Builders of model cars and small walking robots need a stronger standard-size position servo with a coreless motor and digital control. It turns a two-armed horn to the angle set by a pulse and holds it there against steering or leg loads. Links jam in use, so the servo must survive being blocked at full torque. It works in dry, dusty places; no water rating is asked. It replaces servos already in service, so mounting, spline and plug are fixed.

The maker is a small precision milling and gear shop. Its finest gear cutter is module 0.3, and it cannot grind or lap bores under 3 mm.

| Item | Target or limit |
|---|---|
| Volume | 5,000 a year |
| Works cost | €45 at most |
| Stall torque at 7.4 V | 20 kg cm (1.96 N m) |
| Torque held continuously | 0.7 N m |
| Payload at outer link hole, 20 ± 1 mm from the axis | 3.3 kg |
| Blocked link | full stall torque at any link hole, no damage |
| Speed, unloaded, 7.4 V | 430°/s |
| Travel | 180°; overrun on a lost signal 10° at most each way |
| Lost motion at the horn | 0.5° at most |
| Supply | 6 to 8.4 V, 4 A at most |
| Command | 500 to 2500 µs pulses |
| Lead | 250 mm or more, three-way 2.54 mm plug |
| Mass with horn, without lead | 95 g at most |
| Body under the mounting face, lead exit aside | within 41 × 21 × 28 mm |
| Height over the mounting face | 25 mm at most |
| Mounting | four M4 screws on 48.5 × 10 mm |
| Output axis | on the long centre line, 14.25 mm from the nearer screw pair |
| Output spline | 25 teeth, 5.9 mm across, 4 mm long, M3 screw |

# The design

**What a jammed link does**

Stall is 1.96 N m. At a link hole 20.25 mm out that is 1.96 / 0.02025 = 97 N. Holes further in, at 16.25 and 12.25 mm, would see 121 and 160 N, more than the output bearings can take, so each arm has one hole. Holding 3.3 kg at the outer hole takes 3.3 × 9.81 × 0.02025 = 0.66 N m, just inside the 0.7 N m rating. The blocked link sizes the teeth and bearings, and the steady load sizes the heat.

**337 to 1 in a 20 mm wide body**

A bought coreless motor, 16 mm across and 18 long, gives 9.5 mN m at 3.7 A, or 2.57 mN m per ampere. With 2 ohm in the winding and 0.1 ohm in bridge and lead, it stalls at 3.5 A on 7.4 V and gives 9.0 mN m. I expect 24,300 rpm against light gear drag. The output needs 430 / 6 = 72 rpm, so the ratio must be near 337.

Three stages would be cheaper. But a module 0.3 wheel that fits a 17.3 mm recess has at most 56 teeth. Over a ten-tooth pinion that is 5.6 to 1, and three such stages reach only 176. I take four: 10:55, 12:47 and 11:48 at module 0.3, then 12:43 at module 0.4. Stall then needs 1.96 / (337 × 0.009) = 65% efficiency, or 90% a stage.

Four meshes in one line put the motor 38.5 mm from the output. With the motor's 8 mm radius that overruns the 40.4 mm body. So I fold the train: the third gear is bonded to a middle pin that turns with it, the first gear turns freely on the same pin, and the second gear stands beside them. Its axis falls only 0.9 mm from the motor's, directly over the motor pinion. A post bridges that pinion and carries the second gear's lower bush, and the second wheel becomes a hat over the post, with its teeth on the brim.

The last mesh carries 1.96 / 0.0086 = 228 N. On a 4 mm face at module 0.4, with a form factor of about a third, that is some 430 MPa at the tooth root. Brass would yield, so the heavily loaded gears are 16MnCr5, case-hardened. The motor pinion sees 0.009 / 0.0015 = 6 N and can be brass. Its 42CrMo4 wheel can stay as sold, which saves a hardening run.

The middle pin takes 243 N from the last mesh and about 90 N from the one before. Treated as freely supported over 12.7 mm, it sees 137 N × 6.4 mm = 880 N mm, or 1,120 MPa on a 2 mm diameter. As the pin turns, that load alternates, but at 0.7 N m it is only 400 MPa. That asks for a hardened dowel.

**Two small bearings at the output**

The horn pulls 9.9 mm above the upper bearing, so I want the bearings far apart. One sits in the top cover. The other stands on a boss of the gear deck, inside a recess of the output gear, which lets it overlap the wheel in height. Their centres are 9.4 mm apart. Stall at the link hole gives the upper one 97 × 19.3 / 9.4 + 243 × 2.15 / 9.4 = 255 N, and the lower one 97 × 9.9 / 9.4 + 243 × 7.25 / 9.4 = 290 N. A ball joint 3 mm above the arm takes the lower one to 97 × 14.15 / 9.4 + 243 × 7.25 / 9.4 = 333 N. With fresh grease, at 78% efficiency, the servo stalls at 2.4 N m, and that makes it 333 × 2.4 / 1.96 = 408 N. Bearings of 6 × 12 × 3 are rated at only 295 N static, so I take 6 × 13 × 3.5, rated at 440 N.

The same sum gives the lower bearing 452 N from a hole at 16.25 mm and 524 N from one at 12.25 mm. That is over the rating, so the horn goes without them, which costs builders the shorter throws.

Ball bearings on the other axes would eat into the €45. The second gear loads its supports with only about 65 N, so it runs in brass bushes. The middle pin presses on its upper bush with 243 + 90 − 137 = 196 N at stall; on 2 × 1.8 mm that is 54 MPa, which brass stands at so slow a turn. One bush pattern serves these three places. The pin's lower bush, in the deck, is only 1.5 mm long, to clear the motor.

A 2 mm hardened pin in the output gear runs in a curved track in the cover and meets its ends 5° past each end of travel. At stall it pushes with 1.96 / 0.0065 = 302 N.

**A case that is also the gearbox frame**

The ears belong to the top cover, so the upper bearing's load goes straight to the bracket. The middle case holds motor, deck, sensor and board; a bottom cover closes it. Both seams have 1 mm high registers with 0.03 mm play a side, and four M2 screws each.

Plastic would be lighter, but bearing seats, pressed bushes and motor heat all favour metal. Die-casting needs three dies, with draft in 1 mm walls and slides for the channel under the post, and the seats would still be milled afterwards. At 5,000 a year I mill 6061 bar and anodise it black. The cover is cut inside first, so that bearing and bush seats share one set-up.

**Cutting the gears in this shop**

In the first, second and third gears, wheel and pinion are separate pieces, because a hob cannot run out of a small pinion into a larger wheel. Each wheel is broached to fit its pinion's turned-down teeth and pressed up to their shoulder with retaining compound. Pinions are shifted by +0.35 and wheels by −0.35, which strengthens the pinions and leaves the centres alone. The bores on the middle pin are reamed to 2.03 mm before hardening, since nothing here can finish them after it. Running loose on the pin, the third gear would cost 0.03 / 8.6, or 0.2°, at the horn. So retaining compound fills that play, and the pin turns in its bushes instead.

The output gear is one piece with its shaft and spline, and its serrations are milled. The horn is 7075, milled, with a broached socket. The play between socket and serrations would add up to 0.9° if the horn slipped under its screw, so the hub is slit and pinched by one more of the bottom cover's M2 screws. That makes the horn 12.7 mm wide at the hub. Its arms are 2.5 mm thick; at their root, stall gives 97 × 15.5 / 32 = 47 MPa.

**Angle, current and wires**

A potentiometer screwed under the deck reads the output directly and knows its angle at power-up. A motor encoder would need homing. Its 220° track covers the 190° between stops. An acetal coupling, squeezed between shaft and gear, takes up their play.

Holding 0.7 N m needs at most 0.7 / (337 × 0.00257) = 0.81 A, or 0.81² × 2 = 1.3 W in the winding. The controller is to limit current to 3.5 A and cut back to 0.8 A after 2 s of stall. The board sits beside the motor, pressed up against ledges by three foam pads. Five wires join it to motor and potentiometer, and none crosses the moving joint. A moulded rubber grommet, squeezed in its notch, holds the three-core lead. An O-ring on the output shaft keeps grease in and dust out.

**Getting it together**

The first gear lies partly under the post, so it slides in from the side and drops into a nest that centres it for the pin. The motor comes up from below and is screwed from above; then the potentiometer goes under the deck. The second gear and the output gear at neutral follow from above, then the third gear, whose pin runs down through the first into the deck, then the top cover. The board is soldered outside the case and goes in with the grommet before the bottom cover. Horn, horn screw and pinch screw come last.

For service, the bottom cover alone frees the board. The motor's screws lie under the second gear, so changing it means opening the top as well.

**Check against the brief**

Mounting is met: 4.5 mm holes on 48.5 × 10, with the output 14.25 mm from the nearer pair. The spline is met at 25 teeth, 5.9 across and 4 long, tapped M3. The body under the ears is 40.4 × 20.2 × 26 mm, inside 41 × 21 × 28, and the horn screw's head ends 22.4 mm over the mounting face, where 25 is allowed: both met. The 180° of travel is met: the stops allow 190°. Overrun is then 5° each way against a limit of 10°, provided the stop pin stands a run into its track's end at full speed. That blow is to be worked out from the rotor's inertia, and tested. The plug is met, with three ways at 2.54 mm, and so is the lead, at about 300 mm against 250.

Mass is budgeted at 80 g; a rough sum of the pieces comes nearer 87 g. Both are under 95 g, to be weighed. The outer link hole is met, at 20.25 mm for 20 ± 1. The 3.3 kg payload asks 0.66 N m there, so it rests on the 0.7 N m rating. That rating with its heat, the stall torque and 430°/s are to be tested. The 6 to 8.4 V supply, the 4 A limit and the pulse range rest on the board and on firmware still to be written, so they are to be tested too.

The blocked link is not yet shown. With ball joint and fresh grease together, the lower output bearing sees 408 N against its rating of 440 N, and the upper one less. But the efficiency is an estimate, and the 3.5 A limit is unwritten firmware. Without it the motor could draw 8.4 / 2.1 = 4 A on a full battery, and 408 × 4 / 3.5 = 466 N is over the rating. Before release that limit must be written, and set from measured torque so that the output never passes 2.4 N m. The slit hub's strength and the winding's heat in 2 s of stall must be worked out as well. Lost motion is still open. With a loose third gear I would expect 0.6° at the shaft. Bonding it to its pin takes off 0.2°, and the deck bush, with 0.015 mm of play that counts by half at the last mesh, adds 0.015 / 8.6 / 2, or 0.05°. That leaves 0.45°, and the pinched horn adds nothing. It is close and rests on an estimate, so the tolerances of teeth, bushes and bearings must be summed, and there is no release until lost motion measures 0.5° or less. The bonded gear, which cannot shift on its pin, must be checked for tight teeth.

Keeping dust out is to be tested. Works cost, and the shop hours for 5,000 a year, are not costed; both must be, against the €45, before release. The shared bushes, the unhardened first wheel and the absence of casting dies serve it.

design.py (build123d, millimetres) builds the pieces and their assembly, and ends with product, the parts list, where each made piece names the folder of its shop programs. Its other words: bodies: what moves as one, the first standing still; joins: how the copies of a body hold; joints: a tree, each at 0 in the pose drawn; couples: gears, screws, belts and cables; cables: drawn only; order: each copy with the way it comes from, and how far; show: about six seconds of the product at work; yearly: how many are made in a year; spec: the ratings, loads, sizes and flows of such a product; drives: what moves each axis; tools: tool points with their payload. Part 1 of 2:

FILE: design.py
"""Standard-size 20 kg cm coreless digital servo in a milled aluminium case, with a two-armed 25T horn."""
import math
from typing import NamedTuple

from build123d import *


class Gear(NamedTuple):
    """Involute teeth; shift is in modules, and backlash comes off each tooth."""
    module: float
    teeth: int
    shift: float
    backlash: float

    @property
    def tip(self):
        return self.module * (self.teeth + 2 + 2 * self.shift)

    @property
    def root(self):
        return self.module * (self.teeth - 2.5 + 2 * self.shift)


def stage(module, pinion, wheel, shift, backlash):
    return Gear(module, pinion, shift, backlash), Gear(module, wheel, -shift, backlash)


def centres(pinion, wheel):
    return pinion.module * (pinion.teeth + wheel.teeth) / 2


# Gear train: four spur stages, 337 : 1
PRESSURE_ANGLE, SHIFT = 20, 0.35
FAST_BACKLASH, SLOW_BACKLASH = 0.015, 0.008  # 0.2 deg at the output, 0.45 with the play of bushes and bearings
MOTOR_PINION, FIRST_WHEEL = stage(0.3, 10, 55, SHIFT, FAST_BACKLASH)  # the finest hob is module 0.3
FIRST_PINION, SECOND_WHEEL = stage(0.3, 12, 47, SHIFT, FAST_BACKLASH)
SECOND_PINION, THIRD_WHEEL = stage(0.3, 11, 48, SHIFT, SLOW_BACKLASH)
THIRD_PINION, OUTPUT_WHEEL = stage(0.4, 12, 43, SHIFT, SLOW_BACKLASH)

# Axes, in a row on the long centre line
OUTPUT_Y = 10
MIDDLE_Y = OUTPUT_Y - centres(THIRD_PINION, OUTPUT_WHEEL)
SECOND_Y = MIDDLE_Y - centres(FIRST_PINION, SECOND_WHEEL)
MOTOR_Y = MIDDLE_Y - centres(MOTOR_PINION, FIRST_WHEEL)
TRAVEL, OVERTRAVEL = 90, 5  # each way from neutral

# Case; heights are from the base
CASE_L, CASE_W, CASE_R = 40.4, 20.2, 1
LOWER_SEAM, UPPER_SEAM, TOP_Z = 2.8, 23.3, 36
LEAD_IN, EDGE, SMALL_EDGE = 0.3, 0.2, 0.1  # chamfers
BLEND_R = 0.5  # at the feet of ears and collar
GROOVE_Z, GROOVE_PITCH, GROOVES, GROOVE_W, GROOVE_DEPTH = 19, 1.5, 3, 0.5, 0.25
PAD_W, PAD_Z = 17.2, 37
COLLAR_D, COLLAR_Z = 14.4, 38.3
NOSE_D, NOSE_Z = 10.8, 38.9
LABEL_W, LABEL_L, LABEL_R, LABEL_T, LABEL_Y, LABEL_PLAY = 14, 10, 1.2, 0.2, -4.2, 0.1

# Ears: standard servo mounting, four 4.5 holes on 48.5 x 10
EAR_SPAN, EAR_TIP_W, EAR_R, EAR_Z, EAR_T = 54.4, 19.7, 1.5, 26, 2.3
MOUNT_X, MOUNT_Y, MOUNT_D, MOUTH_W = 10, 48.5, 4.5, 2.5

# Case screws M2
SCREW_X, SCREW_Y = 15.2, 35.4
M2, M2_PITCH, M2_CLEAR, M2_HEAD_D, M2_HEAD_H, M2_KEY, M2_BORE = 2, 0.4, 2.2, 3.5, 2, 1.5, 3.8
TOP_SCREW_Z = 33.6
TOP_SCREW_L, BOTTOM_SCREW_L, BOTTOM_SCREW_Z = 16, 6, 2.1
M2_THREAD_DEPTH, M2_DRILL_DEPTH = 6.5, 7.7

# Inside of the top cover
ROOM_W, ROOM_Z = 18.2, 30.8  # also the register of both seams
VAULT_W, CEILING_Z = 16.4, 33.8
REGISTER_H, REGISTER_PLAY = 1, 0.03  # a side
TRACK_R, TRACK_W, BEARING_WAY_D = 6.2, 3.2, 13.6  # the stop pin's track, and the way to the bearing seat between its ends
SHAFT_HOLE_D = 6.2
RING_CORD, GLAND_D, GLAND_H = 0.8, 7.3, 1  # O-ring 6 x 0.8, squeezed 18%

BEARING_BORE, BEARING_D, BEARING_W, BEARING_INNER_D, BEARING_LIP_D = 6, 13, 3.5, 8, 10.8
LOWER_BEARING_Z, UPPER_BEARING_Z, END_FLOAT, RELIEF_H = 24.4, CEILING_Z, 0.1, 0.2
SEAT_Z, SHOULDER_Z = UPPER_BEARING_Z + BEARING_W, UPPER_BEARING_Z - END_FLOAT
# The outer rings are pressed in (N7) and the inner rings slide on, so that cover and gears lift off by hand
SEAT_D, JOURNAL_D, BOSS_D, SHOULDER_D = BEARING_D - 0.01, BEARING_BORE - 0.01, BEARING_BORE - 0.02, 6.8

# Middle pin and bushes
PRESS = 0.01  # on the diameter
PIN_D, MIDDLE_PIN_L, PIN_ROOM_D = 2, 16, 2.2  # the third gear is bonded to this pin, which turns in deck and cover; the first gear runs on it
PIN_BORE = 2.03  # reamed before hardening and not lapped after: no wheel enters a bore under 3
BUSH_SEAT_D, BUSH_SEAT_DEPTH, BUSH_L = 4, 2.2, 2.4
DECK_BUSH_L = 1.5  # flush with the nest's floor, and 0.4 above the motor
BUSH_PRESS, BUSH_BORE = 0.025, 2.03  # the press closes the bore to 2.015: the middle pin and the second gear's journals run in it
UPPER_THRUST_Z = CEILING_Z + BUSH_SEAT_DEPTH - BUSH_L
PIN_TOP_Z, PIN_SPARE = CEILING_Z + BUSH_SEAT_DEPTH - 0.6, 1  # the pin stays clear of both ends when it floats with its gear
MIDDLE_PIN_Z = PIN_TOP_Z - MIDDLE_PIN_L

# Coreless motor 16 x 18 with two M1.6 holes and a D shaft
MOTOR_D, MOTOR_L, MOTOR_BOSS_D, MOTOR_BOSS_H, MOTOR_PCD = 16, 18, 6, 0.7, 10
MOTOR_SHAFT_D, MOTOR_SHAFT_L, MOTOR_TAG_X, MOTOR_TAG_H = 1.5, 3.7, 11.5, 1
MOTOR_REAR_D, MOTOR_REAR_H, MOTOR_FLAT_Y, MOTOR_FLAT_L = 5, 0.6, 0.55, 2.5
M16, M16_PITCH, M16_CLEAR, M16_HEAD_D, M16_HEAD_H, M16_BORE, M16_L = 1.6, 0.35, 1.8, 3.2, 1.3, 3.4, 3
MOTOR_THREAD_DEPTH = 2.5

# Potentiometer 13 mm with a locating peg; at mid-track the one flat of its shaft faces peg and tags
POT_D, POT_FLATS, POT_H, POT_EAR_X, POT_EAR_W, POT_EAR_T = 13, 11, 4.5, 14.4, 3.2, 1
POT_PILOT_D, POT_PILOT_H, POT_SHAFT_D, POT_SHAFT_L, POT_FLAT_Y, POT_FLAT_L = 5, 0.7, 3, 8.9, 1, 2.5
POT_PEG_D, POT_PEG_Y, PEG_HOLE_D = 1.2, 4.8, 1.25
POT_TAG_PITCH, POT_TAG_Y, POT_TAG_H = 2, 5.5, 1

# Inside of the middle case
DECK_Z, DECK_W = 20.7, 16.4  # underside of the gear deck, and its width inside the register
MOTOR_POCKET_D, PILOT_DEPTH, PILOT_PLAY = 16.1, 0.9, 0.03
MOTOR_SCREW_Z = 21.9
POST_D, POST_Z, PINION_ROOM_D = 6.2, 28.1, 4.2
NEST_D, NEST_Z, WINDOW_H = 17.3, 22.6, 1.6  # the first gear slides in under post and boss, and drops into a nest that centres it for its pin
BOSS_Z, POT_HOLE_D = 27.7, 3.2
RECESS_Z = 4.3
BAY_Y, BAY_R, LEDGE = -1.4, 3.1, 1
SHELF_Z, SHELF_W = 14.5, 1.4  # the bay's back wall thickens round the middle pin
BOARD_Z, BOARD_T, BOARD_PLAY = 8.2, 1, 0.15
NOTCH_W, NOTCH_H = 6, 3

# Bottom cover
FLOOR_T, TRAY_W, TRAY_Y, REGISTER_L = 1, 16.2, 2, 30

# Compound gears: each wheel is broached to the turned-down teeth of its pinion, and pressed on up to their shoulder
GEAR_FLOAT = 0.3  # end float on each of the two axes
FLANK_PLAY, SOCKET_LEAD = 0.015, 0.05
FIRST_HUB_D, FIRST_HUB_H, FIRST_FACE = 6, 0.3, 1
FIRST_STUB_D, FIRST_PILOT_D, FIRST_STUB_L, FIRST_PINION_L = 3.8, 3.3, 1.2, 3.2
FIRST_Z = NEST_Z + FIRST_HUB_H + FIRST_FACE - FIRST_STUB_L
THIRD_Z, THIRD_TOP_Z = FIRST_Z + FIRST_PINION_L, UPPER_THRUST_Z - GEAR_FLOAT
THIRD_STUB_D, THIRD_PILOT_D, THIRD_FACE, THIRD_THRUST_D, THIRD_THRUST_H = 5.2, 4.4, 2.5, 3, 0.3
SECOND_FACE, HAT_D, HAT_BORE, HAT_H, HAT_WEB = 1.5, 10.8, 8.6, 6.1, 1.9
SECOND_STUB_D, SECOND_PILOT_D = 3.6, 3
# The second pinion is cut on its own shaft, which runs in a bush between its two meshes and another above them
SECOND_Z = POST_Z - BUSH_SEAT_DEPTH + BUSH_L
SECOND_JOURNAL_D, SECOND_JOURNAL_L, SECOND_THRUST_D, SECOND_THRUST_H = 1.98, 2.2, 2.7, 0.2
SECOND_WHEEL_Z = SECOND_Z + SECOND_THRUST_H + HAT_WEB - HAT_H
# The motor pinion slides up to the end of the shaft's flat and is bonded, which strains neither its thin hub nor the rotor
MOTOR_PINION_L, BOND_PLAY = MOTOR_FLAT_L, 0.02
MOTOR_PINION_Z = DECK_Z + MOTOR_SHAFT_L - MOTOR_PINION_L

# Output gear; heights are from the base
SKIRT_D, OUTPUT_WHEEL_Z, OUTPUT_FACE, ROOT_R = 15.2, 26.3, 4, 0.3  # its face lies 0.5 under the third wheel
STOP_R, STOP_PIN_D, STOP_PIN_L, STOP_PIN_DEPTH, STOP_HOLE_D = 6.5, 2, 5, 2, 2.05  # the hole ends 0.4 above the bearing seat

# Coupling: squeezed between its pocket and the potentiometer's shaft, it takes up their play; lobe and flat let each go in one way only
POCKET_D, LOBE_D, LOBE_Y, POCKET_DEPTH = 4.8, 2.6, 1.8, 1.9
COUPLING_H, COUPLING_PRESS, SHAFT_GRIP = RELIEF_H + POCKET_DEPTH, 0.04, 0.02
FLAT_RELIEF_L, FLAT_RELIEF_W, FUNNEL_D = 3.4, 1.1, 3.7

# Standard 25T servo spline, 5.9 across and 4 long, tapped M3
SPLINE_TEETH, SPLINE_D, SPLINE_ROOT_D, SPLINE_L, SPLINE_TOP = 25, 5.9, 5.3, 4, 43.4
SPLINE_DEPTH = (SPLINE_D - SPLINE_ROOT_D) / 2  # 90 deg serrations, milled for want of spline rolls or so fine a hob
NECK_D, NECK_L = 5.2, 1  # run-out under the spline
M3, M3_PITCH, M3_CLEAR, M3_THREAD_DEPTH, M3_DRILL_DEPTH = 3, 0.5, 3.2, 5.8, 7.3

# Horn
HORN_L, HORN_W, HORN_TIP_W, HORN_T, HORN_TOP = 47, 9.5, 6.5, 2.5, 46.7
HUB_D, HUB_Z = 9, 39.5
PINCH_HUB_Y, PINCH_Y, PINCH_SEAT_X, SLIT_W = 3.4, 5.4, 2.4, 0.8  # the hub is drawn out to +y, slit there, and closed by an M2 screw
HORN_REACH = (HORN_L - HORN_TIP_W) / 2
SOCKET_PILOT_D, SOCKET_D = 5.4, 5.95
UNDERCUT_D, UNDERCUT_W = 6.4, 0.8  # the broach runs out here and drops its chips
TRUSS_D, TRUSS_H, TRUSS_RIM, HORN_SCREW_L, HORN_SCREW_TURN = 6.4, 1.7, 0.5, 8, 20

# Grommet, pads, lead and plug
LEAD_Z, CORE_D, CORE_PITCH = LOWER_SEAM + NOTCH_H / 2, 1.2, 1.25
FLANGE_W, FLANGE_H, FLANGE_T, GROMMET_BACK_Y = 8, 4.6, 1, 16.9
SLEEVE_L, SLEEVE_ROOT, SLEEVE_TIP = 4, (6.4, 3.6), (5.4, 2.9)
NECK_SQUEEZE, LEAD_GRIP = 0.3, 0.2  # together 22% of the rubber in the notch: the lead's strain relief
FOAM_D, FOAM_T, FOAM_SQUEEZE = 4, 2, 0.65  # firm closed-cell foam, 2 N a pad
PILLAR_X, PILLAR_Y, PILLAR_Z = 5.8, 12.5, BOARD_Z - FOAM_T + FOAM_SQUEEZE
PLUG_W, PLUG_L, PLUG_T, PLUG_PITCH = 7.9, 14, 2.7, 2.54  # three-way 2.54 mm servo plug

# Where each wire meets the board
LEAD_PAD_PITCH, LEAD_PAD_Y, LEAD_HOLE_D = 2.4, 13, 1
MOTOR_PAD_X, MOTOR_PAD_Y, MOTOR_WIRE_D = 7, 6.4, 1
POT_PAD_Y, POT_WIRE_D = 16.4, 0.6
LOOP_Y, LOOP_Z, LOOP_R, LOOP_SHIFT = 14, 12.7, 2.1, 0.7  # slack of the potentiometer's wires

UP = (Align.CENTER, Align.CENTER, Align.MIN)
DOWN = (Align.CENTER, Align.CENTER, Align.MAX)


def grid(across, along):
    return [(i * across / 2, j * along / 2) for i, j in ((1, 1), (-1, 1), (-1, -1), (1, -1))]


def polar(radius, angle):
    return radius * math.cos(angle), radius * math.sin(angle)


CORNERS = grid(SCREW_X, SCREW_Y)
MOUNTS = grid(MOUNT_X, MOUNT_Y)
MOTOR_SCREWS = [(side * MOTOR_PCD / 2, MOTOR_Y) for side in (1, -1)]
POT_SCREWS = [(side * POT_EAR_X / 2, OUTPUT_Y) for side in (1, -1)]
PILLARS = [(0, TRAY_Y), (PILLAR_X, PILLAR_Y), (-PILLAR_X, PILLAR_Y)]  # round the board's centre of mass
GROOVE_LEVELS = [GROOVE_Z + k * GROOVE_PITCH for k in range(GROOVES)]
LEAD_PADS = [(k * LEAD_PAD_PITCH, LEAD_PAD_Y) for k in (1, 0, -1)]  # ground, supply, signal
MOTOR_PADS = [(side * MOTOR_PAD_X, MOTOR_PAD_Y) for side in (1, -1)]
POT_PADS = [(k * POT_TAG_PITCH, POT_PAD_Y) for k in (1, 0, -1)]  # 3.3 V, wiper, ground
LINK_HOLES = [(side * HORN_REACH, 0) for side in (1, -1)]  # holes further in would overload the output bearings


# Outlines

def level(z):
    return Plane.XY.offset(z)


def edges_at(part, z, outer=True):
    """The outer edges of the flat faces at height z, or the edges of their holes."""
    faces = [f for f in part.faces().filter_by(Plane.XY) if abs(f.center().Z - z) < 1e-4]
    return [e for f in faces for w in ([f.outer_wire()] if outer else f.inner_wires()) for e in w.edges()]


def circles_at(part, z, diameter):
    return [e for e in part.edges().filter_by(GeomType.CIRCLE) if abs(e.center().Z - z) < 1e-4 and abs(2 * e.radius - diameter) < 1e-4]


def case_outline(inset=0):
    with BuildSketch() as outline:
        RectangleRounded(CASE_W - 2 * inset, CASE_L - 2 * inset, CASE_R - inset)
    return outline.sketch


def oval(width, back=-OUTPUT_Y, front=OUTPUT_Y):
    """Two half circles, centred at y = back and y = front."""
    with BuildSketch() as outline:
        with Locations((0, (back + front) / 2)):
            SlotCenterToCenter(front - back, width, rotation=90)
    return outline.sketch


def ear_outline():
    root, tip = CASE_L / 2 - CASE_R, EAR_SPAN / 2
    side = [(EAR_TIP_W / 2, -tip), (CASE_W / 2, -root), (CASE_W / 2, root), (EAR_TIP_W / 2, tip)]
    with BuildSketch() as outline:
        Polygon(*side, *[(-x, -y) for x, y in side], align=None)
        fillet([v for v in outline.vertices() if abs(v.Y) > CASE_L / 2], EAR_R)
    return outline.sketch


def vault_outline():
    """Room for the second and third gears, and the stop pin's track, whose round ends are the stops."""
    slack = (TRACK_W - STOP_PIN_D) / 2
    end = TRAVEL + OVERTRAVEL - math.degrees(math.acos((TRACK_R**2 + STOP_R**2 - slack**2) / (2 * TRACK_R * STOP_R)))
    with BuildLine() as track:
        CenterArc((0, OUTPUT_Y), TRACK_R, 90 - end, 2 * end)
    with BuildSketch() as outline:
        SlotArc(track.wire(), TRACK_W)
        with Locations((0, OUTPUT_Y)):
            Circle(BEARING_WAY_D / 2)
        add(oval(VAULT_W, SECOND_Y, MIDDLE_Y))
    return outline.sketch


def bay_outline(short=0, inset=0, shelf=0):
    """The electronics bay: short takes that much off each end, inset off all sides, shelf off the back."""
    half, back, centre = ROOM_W / 2 - inset, BAY_Y + short + inset + shelf, OUTPUT_Y - short
    with BuildSketch() as outline:
        with BuildLine():
            Polyline((-half, centre), (-half, back), (half, back), (half, centre))
            ThreePointArc((half, centre), (0, centre + half), (-half, centre))
        make_face()
        fillet(outline.vertices().group_by(Axis.Y)[0], BAY_R - inset)
    return outline.sketch


def pocket_outline(more=0):
    """The coupling's pocket: round on the axis, with one lobe toward +y."""
    body, lobe = (POCKET_D + more) / 2, (LOBE_D + more) / 2
    flank = math.asin((body - lobe) / LOBE_Y)
    (bx, by), (lx, ly) = polar(body, flank), polar(lobe, flank)
    with BuildSketch() as outline:
        with BuildLine():
            ThreePointArc((-bx, by), (0, -body), (bx, by))
            Line((bx, by), (lx, LOBE_Y + ly))
            ThreePointArc((lx, LOBE_Y + ly), (0, LOBE_Y + lobe), (-lx, LOBE_Y + ly))
            Line((-lx, LOBE_Y + ly), (-bx, by))
        make_face()
    return outline.sketch


def flatted_bore():
    """The coupling's bore, relieved for the corners of the shaft's flat."""
    with BuildSketch() as outline:
        Circle((POT_SHAFT_D - SHAFT_GRIP) / 2)
        with Locations((0, POT_FLAT_Y - SHAFT_GRIP / 2)):
            Rectangle(POT_SHAFT_D, POT_SHAFT_D, align=(Align.CENTER, Align.MIN), mode=Mode.SUBTRACT)
            SlotOverall(FLAT_RELIEF_L, FLAT_RELIEF_W, align=(Align.CENTER, Align.MAX))
    return outline.sketch


def motor_pinion_bore():
    with BuildSketch() as outline:
        Circle((MOTOR_SHAFT_D + BOND_PLAY) / 2)
        with Locations((0, MOTOR_FLAT_Y + BOND_PLAY / 2)):
            Rectangle(MOTOR_SHAFT_D, MOTOR_SHAFT_D, align=(Align.CENTER, Align.MIN), mode=Mode.SUBTRACT)
    return outline.sketch


def horn_outline():
    hub, tip = HORN_W / 2, HORN_TIP_W / 2
    flank = math.acos((hub - tip) / HORN_REACH)
    (hx, hy), (tx, ty) = polar(hub, flank), polar(tip, flank)
    with BuildSketch() as outline:
        with BuildLine():
            for s in (1, -1):
                ThreePointArc((-s * hx, s * hy), (0, s * hub), (s * hx, s * hy))
                Line((s * hx, s * hy), (s * (HORN_REACH + tx), s * ty))
                ThreePointArc((s * (HORN_REACH + tx), s * ty), (s * HORN_L / 2, 0), (s * (HORN_REACH + tx), -s * ty))
                Line((s * (HORN_REACH + tx), -s * ty), (s * hx, -s * hy))
        make_face()
    return outline.sketch


def label_outline(play=0):
    with BuildSketch() as outline:
        RectangleRounded(LABEL_W + 2 * play, LABEL_L + 2 * play, LABEL_R + play)
    return outline.sketch


def half_tooth(gear, radius):
    """Half the angle that a tooth takes at this radius."""
    pressure, pitch = math.radians(PRESSURE_ANGLE), gear.module * gear.teeth / 2
    thick = gear.module * (math.pi / 2 + 2 * gear.shift * math.tan(pressure)) - gear.backlash
    roll = math.acos(min(1, pitch * math.cos(pressure) / radius))
    return thick / (2 * pitch) + math.tan(pressure) - pressure - math.tan(roll) + roll


def teeth_outline(gear):
    """All teeth, the first on +x; they run a little past the tip circle, which the blank gives."""
    root, tip, step = gear.root / 2, gear.tip / 2 + 0.03 * gear.module, math.tau / gear.teeth
    radii = [root + (tip - root) * k / 5 for k in range(6)]
    edges = []
    for k in range(gear.teeth):
        rise, fall = ([polar(r, k * step + side * half_tooth(gear, r)) for r in radii] for side in (-1, 1))
        edges += [
            Edge.make_spline([Vector(p) for p in rise]),
            Edge.make_line(rise[-1], fall[-1]),
            Edge.make_spline([Vector(p) for p in fall[::-1]]),
            Edge.make_line(fall[0], polar(root, (k + 1) * step - half_tooth(gear, root))),
        ]
    return Face(Wire(edges))


def socket_points(gear, pilot, across):
    """Section of the broach for a socket that takes this gear's teeth."""
    inner, outer = pilot / 2 - 0.03, across / 2
    radii = (inner, (inner + outer) / 2, outer)
    flank = [(r, half_tooth(gear, r) + FLANK_PLAY / r) for r in radii]
    tooth = [(r, -a) for r, a in flank] + flank[::-1]
    return [polar(r, k * math.tau / gear.teeth + a) for k in range(gear.teeth) for r, a in tooth]


def spline_socket_points():
    """Section of the broach for the horn: the serrations, with play on their flanks."""
    root, step = SPLINE_ROOT_D / 2 + FLANK_PLAY * math.sqrt(2), math.tau / SPLINE_TEETH
    crest = math.pi / 4 - math.asin(root / (SOCKET_D / 2) / math.sqrt(2))
    ridge = [(SOCKET_D / 2, -crest), (root, 0), (SOCKET_D / 2, crest)]
    return [polar(r, (k + 0.5) * step + a) for k in range(SPLINE_TEETH) for r, a in ridge]


def socket_outline(points, pilot):
    with BuildSketch() as outline:
        Polygon(*points, align=None)
        Circle(pilot / 2)
    return outline.sketch


def tooth_gaps(gear):
    with BuildSketch() as gaps:
        Circle(gear.tip / 2 + 1)
        add(teeth_outline(gear), mode=Mode.SUBTRACT)
    return gaps.sketch


def lead_in(diameter):
    """A 90 deg countersink from the origin down -z."""
    return Cone(0, diameter / 2, diameter / 2, align=DOWN, mode=Mode.PRIVATE)


def tapped_hole(size, pitch, thread, drilled):
    """A blind tapped hole from the origin down -z, with the drill's point."""
    core = (size - pitch) / 2
    with BuildPart() as hole:
        with BuildSketch(Plane.XZ):
            Polygon((0, 0), (size / 2, 0), (size / 2, -thread), (core, -thread), (core, -drilled), (0, -drilled - core / math.tan(math.radians(70))), align=None)
        revolve(axis=Axis.Z)
    return hole.part


# Case

def make_top_cover():
    with BuildPart() as cover:
        extrude(level(UPPER_SEAM) * case_outline(), TOP_Z - UPPER_SEAM)
        chamfer(edges_at(cover, TOP_Z), LEAD_IN)
        # ears: a flange, blended into the walls and cut to its outline, with open keyhole slots
        with Locations((0, 0, EAR_Z)):
            Box(2 * CASE_W, 2 * EAR_SPAN, EAR_T, align=UP)
        fillet(edges_at(cover, EAR_Z + EAR_T, outer=False), BLEND_R)
        extrude(level(UPPER_SEAM) * ear_outline(), TOP_Z - UPPER_SEAM, dir=(0, 0, 1), mode=Mode.INTERSECT)
        with Locations(*[(x, y, EAR_Z + EAR_T) for x, y in MOUNTS]):
            CounterSinkHole(MOUNT_D / 2, MOUNT_D / 2 + EDGE, EAR_T, 90)
        with BuildSketch(level(EAR_Z)):
            with Locations(*grid(MOUNT_X, EAR_SPAN)):
                Rectangle(MOUTH_W, EAR_SPAN - MOUNT_Y)
        extrude(amount=EAR_T, mode=Mode.SUBTRACT)
        # pad, collar and nose
        extrude(level(TOP_Z) * oval(PAD_W), PAD_Z - TOP_Z)
        chamfer(edges_at(cover, PAD_Z), EDGE)
        for diameter, top in ((COLLAR_D, COLLAR_Z), (NOSE_D, NOSE_Z)):
            with Locations((0, OUTPUT_Y, PAD_Z)):
                Cylinder(diameter / 2, top - PAD_Z, align=UP)
            chamfer(edges_at(cover, top), EDGE)
        fillet(circles_at(cover, PAD_Z, COLLAR_D), BLEND_R)
        extrude(Pos(0, LABEL_Y, PAD_Z) * label_outline(LABEL_PLAY), -LABEL_T, mode=Mode.SUBTRACT)
        # gear room
        extrude(level(UPPER_SEAM) * oval(ROOM_W), ROOM_Z - UPPER_SEAM, mode=Mode.SUBTRACT)
        chamfer(edges_at(cover, UPPER_SEAM, outer=False), EDGE)
        extrude(level(ROOM_Z) * vault_outline(), CEILING_Z - ROOM_Z, dir=(0, 0, 1), mode=Mode.SUBTRACT)
        # bearing seat, relief for the inner ring, O-ring gland and shaft hole
        with Locations((0, OUTPUT_Y, CEILING_Z)):
            Cylinder(SEAT_D / 2, BEARING_W, align=UP, mode=Mode.SUBTRACT)
            Cylinder(BEARING_LIP_D / 2, BEARING_W + RELIEF_H, align=UP, mode=Mode.SUBTRACT)
            Cylinder(GLAND_D / 2, BEARING_W + GLAND_H, align=UP, mode=Mode.SUBTRACT)
            Cylinder(SHAFT_HOLE_D / 2, NOSE_Z - CEILING_Z, align=UP, mode=Mode.SUBTRACT)
        with Locations((0, MIDDLE_Y, CEILING_Z), (0, SECOND_Y, CEILING_Z)):
            Cylinder(BUSH_SEAT_D / 2, BUSH_SEAT_DEPTH, align=UP, mode=Mode.SUBTRACT)
        chamfer(circles_at(cover, CEILING_Z, SEAT_D), EDGE)
        chamfer(circles_at(cover, CEILING_Z, BUSH_SEAT_D), LEAD_IN)
        with Locations(*[(x, y, TOP_Z) for x, y in CORNERS]):
            CounterBoreHole(M2_CLEAR / 2, M2_BORE / 2, TOP_Z - TOP_SCREW_Z)
    return cover.part


def make_middle_case():
    with BuildPart() as case:
        extrude(level(LOWER_SEAM) * case_outline(), UPPER_SEAM - LOWER_SEAM)
        with BuildSketch(*[level(z - GROOVE_W / 2) for z in GROOVE_LEVELS]):
            add(case_outline(-1))
            add(case_outline(GROOVE_DEPTH), mode=Mode.SUBTRACT)
        extrude(amount=GROOVE_W, mode=Mode.SUBTRACT)
        # gear deck: register for the cover, post over the motor, boss for the lower bearing
        extrude(level(UPPER_SEAM) * oval(ROOM_W - 2 * REGISTER_PLAY), REGISTER_H)
        chamfer(edges_at(case, UPPER_SEAM + REGISTER_H), LEAD_IN)
        extrude(level(UPPER_SEAM) * oval(DECK_W), REGISTER_H, mode=Mode.SUBTRACT)
        extrude(level(UPPER_SEAM) * oval(POST_D, MOTOR_Y, SECOND_Y), POST_Z - UPPER_SEAM)
        with Locations((0, OUTPUT_Y, UPPER_SEAM)):
            Cylinder(SHOULDER_D / 2, LOWER_BEARING_Z - UPPER_SEAM, align=UP)
            Cylinder(BOSS_D / 2, BOSS_Z - UPPER_SEAM, align=UP)
        chamfer(edges_at(case, POST_Z) + edges_at(case, BOSS_Z), LEAD_IN)
        with Locations((0, SECOND_Y, POST_Z)):
            CounterSinkHole(BUSH_SEAT_D / 2, BUSH_SEAT_D / 2 + LEAD_IN, BUSH_SEAT_DEPTH, 90)
        # channel, nest and pin hole of the first gear
        with Locations((0, MIDDLE_Y, UPPER_SEAM)):
            Box(CASE_W, NEST_D, WINDOW_H, align=UP, mode=Mode.SUBTRACT)
            Cylinder(NEST_D / 2, UPPER_SEAM - NEST_Z, align=DOWN, mode=Mode.SUBTRACT)
        with Locations((0, MIDDLE_Y, NEST_Z)):
            CounterSinkHole(BUSH_SEAT_D / 2, BUSH_SEAT_D / 2 + EDGE, DECK_BUSH_L, 90)
            Cylinder(PIN_ROOM_D / 2, NEST_Z - MIDDLE_PIN_Z + PIN_SPARE, align=DOWN, mode=Mode.SUBTRACT)
        # from below: register, motor pocket, electronics bay with its ledges, notch for the grommet
        extrude(level(LOWER_SEAM) * oval(ROOM_W), RECESS_Z - LOWER_SEAM, mode=Mode.SUBTRACT)
        chamfer(edges_at(case, LOWER_SEAM, outer=False), EDGE)
        with Locations((0, MOTOR_Y, RECESS_Z)):
            Cylinder(MOTOR_POCKET_D / 2, DECK_Z - RECESS_Z, align=UP, mode=Mode.SUBTRACT)
            Cylinder((MOTOR_BOSS_D + PILOT_PLAY) / 2, DECK_Z + PILOT_DEPTH - RECESS_Z, align=UP, mode=Mode.SUBTRACT)
            Cylinder(PINION_ROOM_D / 2, UPPER_SEAM + WINDOW_H - RECESS_Z, align=UP, mode=Mode.SUBTRACT)
        chamfer(circles_at(case, RECESS_Z, MOTOR_POCKET_D), EDGE)
        extrude(level(RECESS_Z) * bay_outline(), BOARD_Z + BOARD_T - RECESS_Z, dir=(0, 0, 1), mode=Mode.SUBTRACT)
        extrude(level(RECESS_Z) * bay_outline(LEDGE), SHELF_Z - RECESS_Z, dir=(0, 0, 1), mode=Mode.SUBTRACT)
        extrude(level(SHELF_Z) * bay_outline(LEDGE, shelf=SHELF_W), DECK_Z - SHELF_Z, dir=(0, 0, 1), mode=Mode.SUBTRACT)
        with Locations((0, OUTPUT_Y, DECK_Z)):
            Cylinder((POT_PILOT_D + PILOT_PLAY) / 2, PILOT_DEPTH, align=UP, mode=Mode.SUBTRACT)
            Cylinder(POT_HOLE_D / 2, BOSS_Z - DECK_Z, align=UP, mode=Mode.SUBTRACT)
        with Locations((0, OUTPUT_Y + POT_PEG_Y, DECK_Z)):
            Cylinder(PEG_HOLE_D / 2, UPPER_SEAM - DECK_Z, align=UP, mode=Mode.SUBTRACT)
        with Locations((0, CASE_L / 2, LOWER_SEAM)):
            Box(NOTCH_W, NOTCH_W, NOTCH_H, align=UP, mode=Mode.SUBTRACT)
        # screw holes
        with Locations(*[(x, y, DECK_Z) for x, y in MOTOR_SCREWS]):
            Cylinder(M16_CLEAR / 2, MOTOR_SCREW_Z - DECK_Z, align=UP, mode=Mode.SUBTRACT)
        with Locations(*[(x, y, MOTOR_SCREW_Z) for x, y in MOTOR_SCREWS]):
            Cylinder(M16_BORE / 2, POST_Z - MOTOR_SCREW_Z, align=UP, mode=Mode.SUBTRACT)
        with Locations(*[(x, y, DECK_Z) for x, y in POT_SCREWS]):
            Cylinder(M16 / 2, BOSS_Z - DECK_Z, align=UP, mode=Mode.SUBTRACT)
        hole = tapped_hole(M2, M2_PITCH, M2_THREAD_DEPTH, M2_DRILL_DEPTH)
        with Locations(*[Location((x, y, z), (turn, 0, 0)) for x, y in CORNERS for z, turn in ((UPPER_SEAM, 0), (LOWER_SEAM, 180))]):
            add(hole, mode=Mode.SUBTRACT)
    return case.part


def make_bottom_cover():
    with BuildPart() as cover:
        extrude(case_outline(), LOWER_SEAM)
        chamfer(edges_at(cover, 0), LEAD_IN)
        # the register, cut short of the grommet, and the tray under the motor
        extrude(level(LOWER_SEAM) * oval(ROOM_W - 2 * REGISTER_PLAY), REGISTER_H)
        with Locations((0, (REGISTER_L + CASE_W) / 2, LOWER_SEAM), (0, -(REGISTER_L + CASE_W) / 2, LOWER_SEAM)):
            Box(CASE_W, CASE_W, REGISTER_H, align=UP, mode=Mode.SUBTRACT)
        extrude(level(FLOOR_T) * oval(TRAY_W, MOTOR_Y, TRAY_Y), LOWER_SEAM + REGISTER_H - FLOOR_T, mode=Mode.SUBTRACT)
        with Locations(*[(x, y, FLOOR_T) for x, y in PILLARS]):
            Cylinder(FOAM_D / 2, PILLAR_Z - FLOOR_T, align=UP)  # they carry the pads that hold the board on its ledges
        with Locations(*[Location((x, y, 0), (180, 0, 0)) for x, y in CORNERS]):
            CounterBoreHole(M2_CLEAR / 2, M2_BORE / 2, BOTTOM_SCREW_Z)
    return cover.part


def make_label():
    with BuildPart() as label:
        extrude(label_outline(), LABEL_T)
    return label.part


def make_horn():
    """The hub's end is z = 0."""
    top = HORN_TOP - HUB_Z
    with BuildPart() as horn:
        extrude(level(top - HORN_T) * horn_outline(), HORN_T, dir=(0, 0, 1))
        chamfer(edges_at(horn, top), EDGE)
        extrude(oval(HUB_D, 0, PINCH_HUB_Y), top - HORN_T, dir=(0, 0, 1))
        chamfer(edges_at(horn, 0), EDGE)
        Hole(M3_CLEAR / 2)
        with Locations(*[(x, y, top) for x, y in LINK_HOLES]):
            CounterSinkHole(M3 / 2, M3 / 2 + SMALL_EDGE, counter_sink_angle=90)
        extrude(socket_outline(spline_socket_points(), SOCKET_PILOT_D), SPLINE_TOP - HUB_Z, dir=(0, 0, 1), mode=Mode.SUBTRACT)
        Cone(SOCKET_D / 2 + SMALL_EDGE, 0, SOCKET_D / 2 + SMALL_EDGE, align=UP, mode=Mode.SUBTRACT)  # lead-in
        with Locations((0, 0, SPLINE_TOP - HUB_Z)):
            Cylinder(UNDERCUT_D / 2, UNDERCUT_W, align=DOWN, mode=Mode.SUBTRACT)
        # slit, flat for the pinch screw's head, and its hole: clear up to the slit, tapped beyond
        Box(SLIT_W, HUB_D, top, align=(Align.CENTER, Align.MIN, Align.MIN), mode=Mode.SUBTRACT)
        with Locations((PINCH_SEAT_X, PINCH_Y, 0)):
            Box(HUB_D, M2_BORE, top - HORN_T, align=(Align.MIN, Align.CENTER, Align.MIN), mode=Mode.SUBTRACT)
        with Locations(Location((PINCH_SEAT_X, PINCH_Y, (top - HORN_T) / 2), (0, 90, 0))):
            Cylinder(M2 / 2, HUB_D, align=DOWN, mode=Mode.SUBTRACT)
            Cylinder(M2_CLEAR / 2, PINCH_SEAT_X, align=DOWN, mode=Mode.SUBTRACT)
    return horn.part


# Gears

def stepped(steps):
    """A turned blank from z = 0 up: (diameter, length) of each step."""
    with BuildPart() as blank:
        z = 0
        for diameter, length in steps:
            with Locations((0, 0, z)):
                Cylinder(diameter / 2, length, align=UP)
            z += length
    return blank.part


def bored_pinion(gear, steps):
    """It sits on the middle pin; the first step is the stub of turned-down teeth that its wheel sits on."""
    length, teeth_end = sum(step[1] for step in steps), steps[0][1] + steps[1][1]
    with BuildPart() as pinion:
        add(stepped(steps))
        Cylinder(PIN_BORE / 2, length, align=UP, mode=Mode.SUBTRACT)
        mouths = circles_at(pinion, 0, PIN_BORE) + circles_at(pinion, length, PIN_BORE)
        chamfer(mouths + edges_at(pinion, 0) + edges_at(pinion, teeth_end), SMALL_EDGE)
        extrude(tooth_gaps(gear), teeth_end, dir=(0, 0, 1), mode=Mode.SUBTRACT)
    return pinion.part


def wheel_socket(pinion, pilot_d, stub_d, top):
    """The room for a pinion's stub, from z = 0 to top, where it has its lead-in."""
    with BuildPart() as socket:
        extrude(socket_outline(socket_points(pinion, pilot_d, stub_d - PRESS), pilot_d), top, dir=(0, 0, 1))
        add(Pos(0, 0, top) * lead_in(stub_d + 2 * SOCKET_LEAD))
    return socket.part


FIRST_STEPS = [(FIRST_STUB_D, FIRST_STUB_L), (FIRST_PINION.tip, FIRST_PINION_L - FIRST_STUB_L)]
THIRD_STEPS = [(THIRD_STUB_D, THIRD_FACE), (THIRD_PINION.tip, THIRD_TOP_Z - THIRD_Z - THIRD_FACE - THIRD_THRUST_H), (THIRD_THRUST_D, THIRD_THRUST_H)]
SECOND_STEPS = [
    (SECOND_JOURNAL_D, SECOND_JOURNAL_L), (SECOND_THRUST_D, SECOND_THRUST_H), (SECOND_STUB_D, HAT_WEB),
    (SECOND_PINION.tip, THIRD_TOP_Z - SECOND_Z - HAT_WEB - 2 * SECOND_THRUST_H),
    (SECOND_THRUST_D, SECOND_THRUST_H), (SECOND_JOURNAL_D, SECOND_JOURNAL_L),
]


def make_motor_pinion():
    with BuildPart() as pinion:
        Cylinder(MOTOR_PINION.tip / 2, MOTOR_PINION_L, align=UP)
        chamfer(edges_at(pinion, MOTOR_PINION_L), LEAD_IN)  # leads it into mesh
        extrude(motor_pinion_bore(), MOTOR_PINION_L, dir=(0, 0, 1), mode=Mode.SUBTRACT)
        extrude(tooth_gaps(MOTOR_PINION), MOTOR_PINION_L, dir=(0, 0, 1), mode=Mode.SUBTRACT)
    return pinion.part


def make_first_wheel():
    """It stands on its hub."""
    top = FIRST_HUB_H + FIRST_FACE
    with BuildPart() as wheel:
        add(stepped([(FIRST_HUB_D, FIRST_HUB_H), (FIRST_WHEEL.tip, FIRST_FACE)]))
        extrude(tooth_gaps(FIRST_WHEEL), top, dir=(0, 0, 1), mode=Mode.SUBTRACT)
        add(wheel_socket(FIRST_PINION, FIRST_PILOT_D, FIRST_STUB_D, top), mode=Mode.SUBTRACT)
    return wheel.part


def make_first_pinion():
    return bored_pinion(FIRST_PINION, FIRST_STEPS)


def make_second_wheel():
    """A hat that covers the post, with its teeth on the brim."""
    with BuildPart() as wheel:
        Cylinder(SECOND_WHEEL.tip / 2, SECOND_FACE, align=UP)
        Cylinder(HAT_D / 2, HAT_H, align=UP)
        chamfer(edges_at(wheel, HAT_H), LEAD_IN)
        Cylinder(HAT_BORE / 2, HAT_H - HAT_WEB, align=UP, mode=Mode.SUBTRACT)
        extrude(tooth_gaps(SECOND_WHEEL), SECOND_FACE, dir=(0, 0, 1), mode=Mode.SUBTRACT)
        add(wheel_socket(SECOND_PINION, SECOND_PILOT_D, SECOND_STUB_D, HAT_H), mode=Mode.SUBTRACT)
    return wheel.part


def make_second_pinion():
    """Journal, thrust collar, stub, teeth, thrust collar and journal, from z = 0 up."""
    length, stub_z = sum(step[1] for step in SECOND_STEPS), SECOND_JOURNAL_L + SECOND_THRUST_H
    with BuildPart() as pinion:
        add(stepped(SECOND_STEPS))
        chamfer([e for z in (0, stub_z, length - stub_z, length) for e in edges_at(pinion, z)], SMALL_EDGE)
        extrude(tooth_gaps(SECOND_PINION), length, dir=(0, 0, 1), mode=Mode.SUBTRACT)
    return pinion.part


def make_third_wheel():
    with BuildPart() as wheel:
        Cylinder(THIRD_WHEEL.tip / 2, THIRD_FACE, align=UP)
        chamfer(edges_at(wheel, THIRD_FACE), SMALL_EDGE)
        extrude(tooth_gaps(THIRD_WHEEL), THIRD_FACE, dir=(0, 0, 1), mode=Mode.SUBTRACT)
        add(wheel_socket(THIRD_PINION, THIRD_PILOT_D, THIRD_STUB_D, THIRD_FACE), mode=Mode.SUBTRACT)
    return wheel.part


def make_third_pinion():
    return bored_pinion(THIRD_PINION, THIRD_STEPS)


def make_output_gear():
    """Wheel, shaft and spline in one; the skirt's end is z = 0."""
    wheel_z, journal_z, top = (z - LOWER_BEARING_Z for z in (OUTPUT_WHEEL_Z, SHOULDER_Z, SPLINE_TOP))
    with BuildPart() as gear:
        for diameter, start, end in (
            (SKIRT_D, 0, wheel_z),
            (OUTPUT_WHEEL.tip, wheel_z, wheel_z + OUTPUT_FACE),
            (SHOULDER_D, wheel_z + OUTPUT_FACE, journal_z),
            (JOURNAL_D, journal_z, top - SPLINE_L - NECK_L),
            (NECK_D, top - SPLINE_L - NECK_L, top - SPLINE_L),
            (SPLINE_D, top - SPLINE_L, top),
        ):
            with Locations((0, 0, start)):
                Cylinder(diameter / 2, end - start, align=UP)
        chamfer(edges_at(gear, top) + edges_at(gear, top - SPLINE_L - NECK_L), EDGE)
        fillet(circles_at(gear, wheel_z + OUTPUT_FACE, SHOULDER_D), ROOT_R)
        # seat of the lower bearing, relief for its inner ring, pocket for the coupling
        Cylinder(SEAT_D / 2, BEARING_W, align=UP, mode=Mode.SUBTRACT)
        chamfer(circles_at(gear, 0, SEAT_D), LEAD_IN)
        Cylinder(BEARING_LIP_D / 2, BEARING_W + RELIEF_H, align=UP, mode=Mode.SUBTRACT)
        extrude(level(BEARING_W + RELIEF_H) * pocket_outline(), POCKET_DEPTH, dir=(0, 0, 1), mode=Mode.SUBTRACT)
        chamfer(edges_at(gear, BEARING_W + RELIEF_H, outer=False), EDGE)
        with Locations((0, STOP_R, wheel_z + OUTPUT_FACE)):
            Cylinder(STOP_HOLE_D / 2, STOP_PIN_DEPTH, align=DOWN, mode=Mode.SUBTRACT)
        hole = tapped_hole(M3, M3_PITCH, M3_THREAD_DEPTH, M3_DRILL_DEPTH)
        with Locations((0, 0, top)):
            add(hole, mode=Mode.SUBTRACT)
        extrude(level(wheel_z) * tooth_gaps(OUTPUT_WHEEL), OUTPUT_FACE, dir=(0, 0, 1), mode=Mode.SUBTRACT)
        with BuildSketch(level(top)):
            with PolarLocations(SPLINE_ROOT_D / 2, SPLINE_TEETH, 180 / SPLINE_TEETH):
                Polygon((0, 0), (SPLINE_DEPTH, -SPLINE_DEPTH), (SPLINE_DEPTH, SPLINE_DEPTH), align=None)
        extrude(amount=-SPLINE_L, mode=Mode.SUBTRACT)
    return gear.part


def make_coupling():
    """The potentiometer's shaft enters at z = 0."""
    with BuildPart() as coupling:
        extrude(pocket_outline(COUPLING_PRESS), COUPLING_H, dir=(0, 0, 1))
        extrude(flatted_bore(), COUPLING_H, dir=(0, 0, 1), mode=Mode.SUBTRACT)
        add(Rot(180, 0, 0) * lead_in(FUNNEL_D), mode=Mode.SUBTRACT)
    return coupling.part


def plain_bush(length):
    """The end that goes in first is z = 0."""
    with BuildPart() as bush:
        Cylinder((BUSH_SEAT_D + BUSH_PRESS) / 2, length, align=UP)
        Cylinder(BUSH_BORE / 2, length, align=UP, mode=Mode.SUBTRACT)
        chamfer(edges_at(bush, 0), EDGE)
        chamfer(edges_at(bush, length, outer=False), SMALL_EDGE)
    return bush.part


def make_bush():
    return plain_bush(BUSH_L)


def make_deck_bush():
    return plain_bush(DECK_BUSH_L)


# Electrics

def make_board():
    with BuildPart() as board:
        extrude(bay_outline(inset=BOARD_PLAY), BOARD_T, dir=(0, 0, 1))
        for pads, diameter in ((LEAD_PADS, LEAD_HOLE_D), (MOTOR_PADS, MOTOR_WIRE_D), (POT_PADS, POT_WIRE_D)):
            with Locations(*pads):
                Hole(diameter / 2)
    return board.part


def make_foam_pad():
    """As cut; the board squeezes it by a third."""
    with BuildPart() as pad:
        Cylinder(FOAM_D / 2, FOAM_T, align=UP)
    return pad.part


def lead_section():
    """The grommet's slot, as moulded."""
    with BuildSketch() as section:
        SlotCenterToCenter(2 * CORE_PITCH, CORE_D - LEAD_GRIP)
    return section.sketch


def grommet_body():
    """The lead runs along y at z = 0; the case's outer face is y = 0."""
    back, neck = GROMMET_BACK_Y - CASE_L / 2, NOTCH_H + NECK_SQUEEZE
    with BuildPart() as body:
        # inner flange, curved to the bay's end
        with BuildSketch(level(-neck / 2)):
            with Locations((0, OUTPUT_Y - CASE_L / 2)):
                Circle(ROOM_W / 2)
            with Locations((0, back)):
                Rectangle(FLANGE_W, -back, align=(Align.CENTER, Align.MIN), mode=Mode.INTERSECT)
        extrude(amount=(neck + FLANGE_H) / 2)
        Box(NOTCH_W, -back, neck, align=(Align.CENTER, Align.MAX, Align.CENTER))
        with BuildSketch(Plane.XZ):
            RectangleRounded(FLANGE_W, FLANGE_H, 0.8)
        extrude(amount=-FLANGE_T)
        for (width, height), y in ((SLEEVE_ROOT, FLANGE_T), (SLEEVE_TIP, FLANGE_T + SLEEVE_L)):
            with BuildSketch(Plane.XZ.offset(-y)):
                RectangleRounded(width, height, 1.2)
        loft()
    return body.part


def make_grommet():
    with BuildPart() as grommet:
        add(grommet_body())
        extrude(Plane.XZ * lead_section(), FLANGE_T + SLEEVE_L, both=True, mode=Mode.SUBTRACT)
    return grommet.part


# Bought parts

def make_motor():
    """The front face is z = 0."""
    with BuildPart() as motor:
        Cylinder(MOTOR_D / 2, MOTOR_L, align=DOWN)
        chamfer(edges_at(motor, 0), LEAD_IN)
        Cylinder(MOTOR_BOSS_D / 2, MOTOR_BOSS_H, align=UP)
        chamfer(edges_at(motor, MOTOR_BOSS_H), EDGE)
        with Locations((0, 0, -MOTOR_L)):
            Cylinder(MOTOR_REAR_D / 2, MOTOR_REAR_H, align=DOWN)
            with GridLocations(MOTOR_TAG_X, 0, 2, 1):
                Box(2, 0.3, MOTOR_TAG_H, align=DOWN)
        with Locations((0, 0, MOTOR_BOSS_H)):
            Hole(MOTOR_SHAFT_D / 2 + 0.02, MOTOR_L)
        with GridLocations(MOTOR_PCD, 0, 2, 1):
            Hole(M16 / 2, MOTOR_THREAD_DEPTH)
    return motor.part


def make_motor_shaft():
    with BuildPart() as shaft:
        with Locations((0, 0, MOTOR_SHAFT_L)):
            Cylinder(MOTOR_SHAFT_D / 2, MOTOR_SHAFT_L + MOTOR_L - MOTOR_BOSS_H - END_FLOAT, align=DOWN)
            with Locations((0, MOTOR_FLAT_Y + MOTOR_SHAFT_D / 2)):
                Box(MOTOR_SHAFT_D, MOTOR_SHAFT_D, MOTOR_FLAT_L, align=DOWN, mode=Mode.SUBTRACT)
        chamfer(edges_at(shaft, MOTOR_SHAFT_L), SMALL_EDGE)
    return shaft.part


def make_potentiometer():
    """The mounting face is z = 0."""
    with BuildPart() as pot:
        with BuildSketch():
            Circle(POT_D / 2)
            Rectangle(POT_FLATS, POT_D, mode=Mode.INTERSECT)
        extrude(amount=-POT_H)
        with BuildSketch():
            SlotCenterToCenter(POT_EAR_X, POT_EAR_W)
            with GridLocations(POT_EAR_X, 0, 2, 1):
                Circle(M16_CLEAR / 2, mode=Mode.SUBTRACT)
        extrude(amount=-POT_EAR_T)
        Cylinder(POT_PILOT_D / 2, POT_PILOT_H, align=UP)
        with Locations((0, POT_PEG_Y)):
            Cylinder(POT_PEG_D / 2, POT_PILOT_H, align=UP)
        chamfer(edges_at(pot, POT_PILOT_H), EDGE)
        with Locations((0, POT_TAG_Y, -POT_H)):
            with GridLocations(POT_TAG_PITCH, 0, 3, 1):
                Box(1, 0.3, POT_TAG_H, align=DOWN)
        with Locations((0, 0, POT_PILOT_H)):
            Hole(POT_SHAFT_D / 2 + 0.02, POT_H)
    return pot.part


def make_potentiometer_shaft():
    with BuildPart() as shaft:
        with Locations((0, 0, POT_SHAFT_L)):
            Cylinder(POT_SHAFT_D / 2, POT_SHAFT_L + POT_H - POT_PILOT_H - END_FLOAT, align=DOWN)
            with Locations((0, POT_FLAT_Y + POT_SHAFT_D / 2)):
                Box(POT_SHAFT_D, POT_SHAFT_D, POT_FLAT_L, align=DOWN, mode=Mode.SUBTRACT)
        chamfer(edges_at(shaft, POT_SHAFT_L), LEAD_IN)
    return shaft.part


def make_bearing_inner_ring():
    with BuildPart() as ring:
        Cylinder(BEARING_INNER_D / 2, BEARING_W, align=UP)
        Cylinder(BEARING_BORE / 2, BEARING_W, align=UP, mode=Mode.SUBTRACT)
        chamfer(circles_at(ring, 0, BEARING_BORE) + circles_at(ring, BEARING_W, BEARING_BORE), SMALL_EDGE)
    return ring.part


def make_bearing_outer_ring():
    """One solid with its balls and cage"""
    with BuildPart() as ring:
        Cylinder(BEARING_D / 2, BEARING_W, align=UP)
        chamfer(ring.edges().filter_by(GeomType.CIRCLE), SMALL_EDGE)
        Cylinder(BEARING_INNER_D / 2 + 0.02, BEARING_W, align=UP, mode=Mode.SUBTRACT)
        with Locations((0, 0, 0), (0, 0, BEARING_W)):
            Cylinder(BEARING_LIP_D / 2, RELIEF_H, mode=Mode.SUBTRACT)
    return ring.part


def dowel(diameter, length):
    with BuildPart() as pin:
        Cylinder(diameter / 2, length, align=UP)
        chamfer(pin.edges().filter_by(GeomType.CIRCLE), diameter / 10)
    return pin.part


def make_middle_pin():
    return dowel(PIN_D, MIDDLE_PIN_L)


def make_stop_pin():
    return dowel(STOP_PIN_D, STOP_PIN_L)


def make_o_ring():
    with BuildPart() as ring:
        Torus((BEARING_BORE + RING_CORD) / 2, RING_CORD / 2)
    return ring.part


def cap_screw(length):
    with BuildPart() as screw:
        Cylinder(M2_HEAD_D / 2, M2_HEAD_H, align=UP)
        Cylinder(M2 / 2, length, align=DOWN)
        chamfer(edges_at(screw, M2_HEAD_H) + edges_at(screw, -length), EDGE)
        with BuildSketch(level(M2_HEAD_H)):
            RegularPolygon(M2_KEY / 2, 6, major_radius=False)
        extrude(amount=-0.6 * M2_HEAD_H, mode=Mode.SUBTRACT)
    return screw.part


def make_top_screw():
    return cap_screw(TOP_SCREW_L)


def make_bottom_screw():
    return cap_screw(BOTTOM_SCREW_L)


def cross_screw(size, length, head_d, head_h, rim):
    """A domed head with a cross recess."""
    with BuildPart() as screw:
        with BuildSketch(Plane.XZ):
            with BuildLine():
                Polyline((0, head_h), (0, -length), (0.4 * size, -length), (size / 2, 0.1 * size - length), (size / 2, 0), (head_d / 2, 0), (head_d / 2, rim))
                TangentArc((0, head_h), (head_d / 2, rim), tangent=(1, 0))
            make_face()
        revolve(axis=Axis.Z)
        for plane in (Plane.XZ, Plane.YZ):
            with BuildSketch(plane):
                Polygon((-0.8 * size, 1.1 * head_h), (-0.2 * size, 0.1 * head_h), (0.2 * size, 0.1 * head_h), (0.8 * size, 1.1 * head_h), align=None)
            extrude(amount=0.15 * size, both=True, mode=Mode.SUBTRACT)
        with Locations((0, 0, 0.1 * head_h)):
            Cone(0.1 * size, 0.48 * size, head_h, align=UP, mode=Mode.SUBTRACT)
    return screw.part


def make_horn_screw():
    return cross_screw(M3, HORN_SCREW_L, TRUSS_D, TRUSS_H, TRUSS_RIM)


def make_small_screw():
    return cross_screw(M16, M16_L, M16_HEAD_D, M16_HEAD_H, M16_HEAD_H / 2)

def make_plug():
    """It lies on z = 0; the lead enters at y = 0 and the pins at the far end."""
    with BuildPart() as plug:
        Box(PLUG_W, PLUG_L, PLUG_T, align=(Align.CENTER, Align.MIN, Align.MIN))
        chamfer(plug.edges().filter_by(Axis.Y).group_by(Axis.Z)[-1], 0.6)  # keyed by its two bevels
        for k in (-1, 0, 1):
            with Locations((k * PLUG_PITCH, PLUG_L, PLUG_T / 2)):
                Box(1, 6, 1, align=(Align.CENTER, Align.MAX, Align.CENTER), mode=Mode.SUBTRACT)
            with Locations((k * PLUG_PITCH, PLUG_L / 2, PLUG_T)):
                Box(1.4, 3, 0.4, align=DOWN, mode=Mode.SUBTRACT)  # latch windows
    return plug.part


# Assembly

def meshed(turn, wheel, pinion, way):
    """The angle of a pinion that lies in direction way from a wheel at angle turn."""
    return way + 180 + 180 / pinion.teeth - (turn - way) * wheel.teeth / pinion.teeth


THIRD_TURN = meshed(0, OUTPUT_WHEEL, THIRD_PINION, -90)
SECOND_TURN = meshed(THIRD_TURN, THIRD_WHEEL, SECOND_PINION, -90)
FIRST_TURN = meshed(SECOND_TURN, SECOND_WHEEL, FIRST_PINION, 90)
MOTOR_TURN = meshed(FIRST_TURN, FIRST_WHEEL, MOTOR_PINION, -90)


def on_axis(y, z, turn=0, flipped=False):
    return Location((0, y, z)) * Rot(0, 0, turn) * Rot(180 * flipped, 0, 0)


COIL_X, COIL_Y, COIL_R, COIL_TURNS, COIL_PITCH, LEAD_BEND_R = -16, 29, 8, 5, 1.5, 11
PLUG_X, PLUG_Y = COIL_X - COIL_R, 14

if __name__ == "__main__":
    bush, small_screw, top_screw, bottom_screw = make_bush(), make_small_screw(), make_top_screw(), make_bottom_screw()
    inner_ring, outer_ring, foam_pad = make_bearing_inner_ring(), make_bearing_outer_ring(), make_foam_pad()
    assembly = Compound(children=[
        Location((0, 0, 0)) * make_middle_case(),  # Middle case-1
        Location((0, 0, 0)) * make_top_cover(),  # Top cover-1
        Location((0, 0, 0)) * make_bottom_cover(),  # Bottom cover-1
        Location((0, LABEL_Y, PAD_Z - LABEL_T)) * make_label(),  # Label-1
        on_axis(OUTPUT_Y, HUB_Z) * make_horn(),  # Horn-1
        on_axis(OUTPUT_Y, HORN_TOP, HORN_SCREW_TURN) * make_horn_screw(),  # Horn screw-1
        on_axis(OUTPUT_Y, LOWER_BEARING_Z) * make_output_gear(),  # Output gear-1
        on_axis(OUTPUT_Y + STOP_R, OUTPUT_WHEEL_Z + OUTPUT_FACE - STOP_PIN_DEPTH) * make_stop_pin(),  # Stop pin-1
        on_axis(OUTPUT_Y, LOWER_BEARING_Z + BEARING_W) * make_coupling(),  # Coupling-1
        *[on_axis(OUTPUT_Y, z) * inner_ring for z in (LOWER_BEARING_Z, UPPER_BEARING_Z)],  # Bearing inner ring
        *[on_axis(OUTPUT_Y, z) * outer_ring for z in (LOWER_BEARING_Z, UPPER_BEARING_Z)],  # Bearing outer ring
        on_axis(OUTPUT_Y, SEAT_Z + GLAND_H / 2) * make_o_ring(),  # O-ring-1
        on_axis(MIDDLE_Y, THIRD_TOP_Z, THIRD_TURN, True) * make_third_pinion(),  # Third pinion-1
        on_axis(MIDDLE_Y, THIRD_TOP_Z, THIRD_TURN, True) * make_third_wheel(),  # Third wheel-1
        on_axis(SECOND_Y, SECOND_Z - SECOND_JOURNAL_L, SECOND_TURN) * make_second_pinion(),  # Second pinion-1
        on_axis(SECOND_Y, SECOND_WHEEL_Z, SECOND_TURN) * make_second_wheel(),  # Second wheel-1
        on_axis(MIDDLE_Y, FIRST_Z, FIRST_TURN) * make_first_pinion(),  # First pinion-1
        on_axis(MIDDLE_Y, NEST_Z, FIRST_TURN) * make_first_wheel(),  # First wheel-1
        on_axis(MIDDLE_Y, MIDDLE_PIN_Z) * make_middle_pin(),  # Middle pin-1
        on_axis(SECOND_Y, POST_Z - BUSH_SEAT_DEPTH) * bush,  # Bush-1
        on_axis(MIDDLE_Y, NEST_Z - DECK_BUSH_L) * make_deck_bush(),  # Deck bush-1
        *[on_axis(y, CEILING_Z + BUSH_SEAT_DEPTH, 0, True) * bush for y in (MIDDLE_Y, SECOND_Y)],  # Bush
        on_axis(MOTOR_Y, DECK_Z) * make_motor(),  # Motor-1
        on_axis(MOTOR_Y, DECK_Z, MOTOR_TURN) * make_motor_shaft(),  # Motor shaft-1
        on_axis(MOTOR_Y, MOTOR_PINION_Z, MOTOR_TURN) * make_motor_pinion(),  # Motor pinion-1
        on_axis(OUTPUT_Y, DECK_Z) * make_potentiometer(),  # Potentiometer-1
        on_axis(OUTPUT_Y, DECK_Z) * make_potentiometer_shaft(),  # Potentiometer shaft-1
        *[Location((x, y, MOTOR_SCREW_Z)) * small_screw for x, y in MOTOR_SCREWS],  # Small screw
        *[Location((x, y, DECK_Z - POT_EAR_T), (180, 0, 0)) * small_screw for x, y in POT_SCREWS],  # Small screw
        Location((0, 0, BOARD_Z)) * make_board(),  # Control board-1
        *[Location((x, y, PILLAR_Z)) * foam_pad for x, y in PILLARS],  # Foam pad
        Location((0, CASE_L / 2, LEAD_Z)) * make_grommet(),  # Grommet-1
        Location((PLUG_X, PLUG_Y, 0), (0, 0, 180)) * make_plug(),  # Plug-1
        *[Location((x, y, TOP_SCREW_Z)) * top_screw for x, y in CORNERS],  # Top screw
        *[Location((x, y, BOTTOM_SCREW_Z), (180, 0, 0)) * bottom_screw for x, y in CORNERS],  # Bottom screw
        Location((PINCH_SEAT_X, OUTPUT_Y + PINCH_Y, (HUB_Z + HORN_TOP - HORN_T) / 2), (0, 90, 0)) * bottom_screw,  # Bottom screw-5
    ])


# Wiring

def through(*points):
    return [["case", list(point), list(way)] for point, way in points]
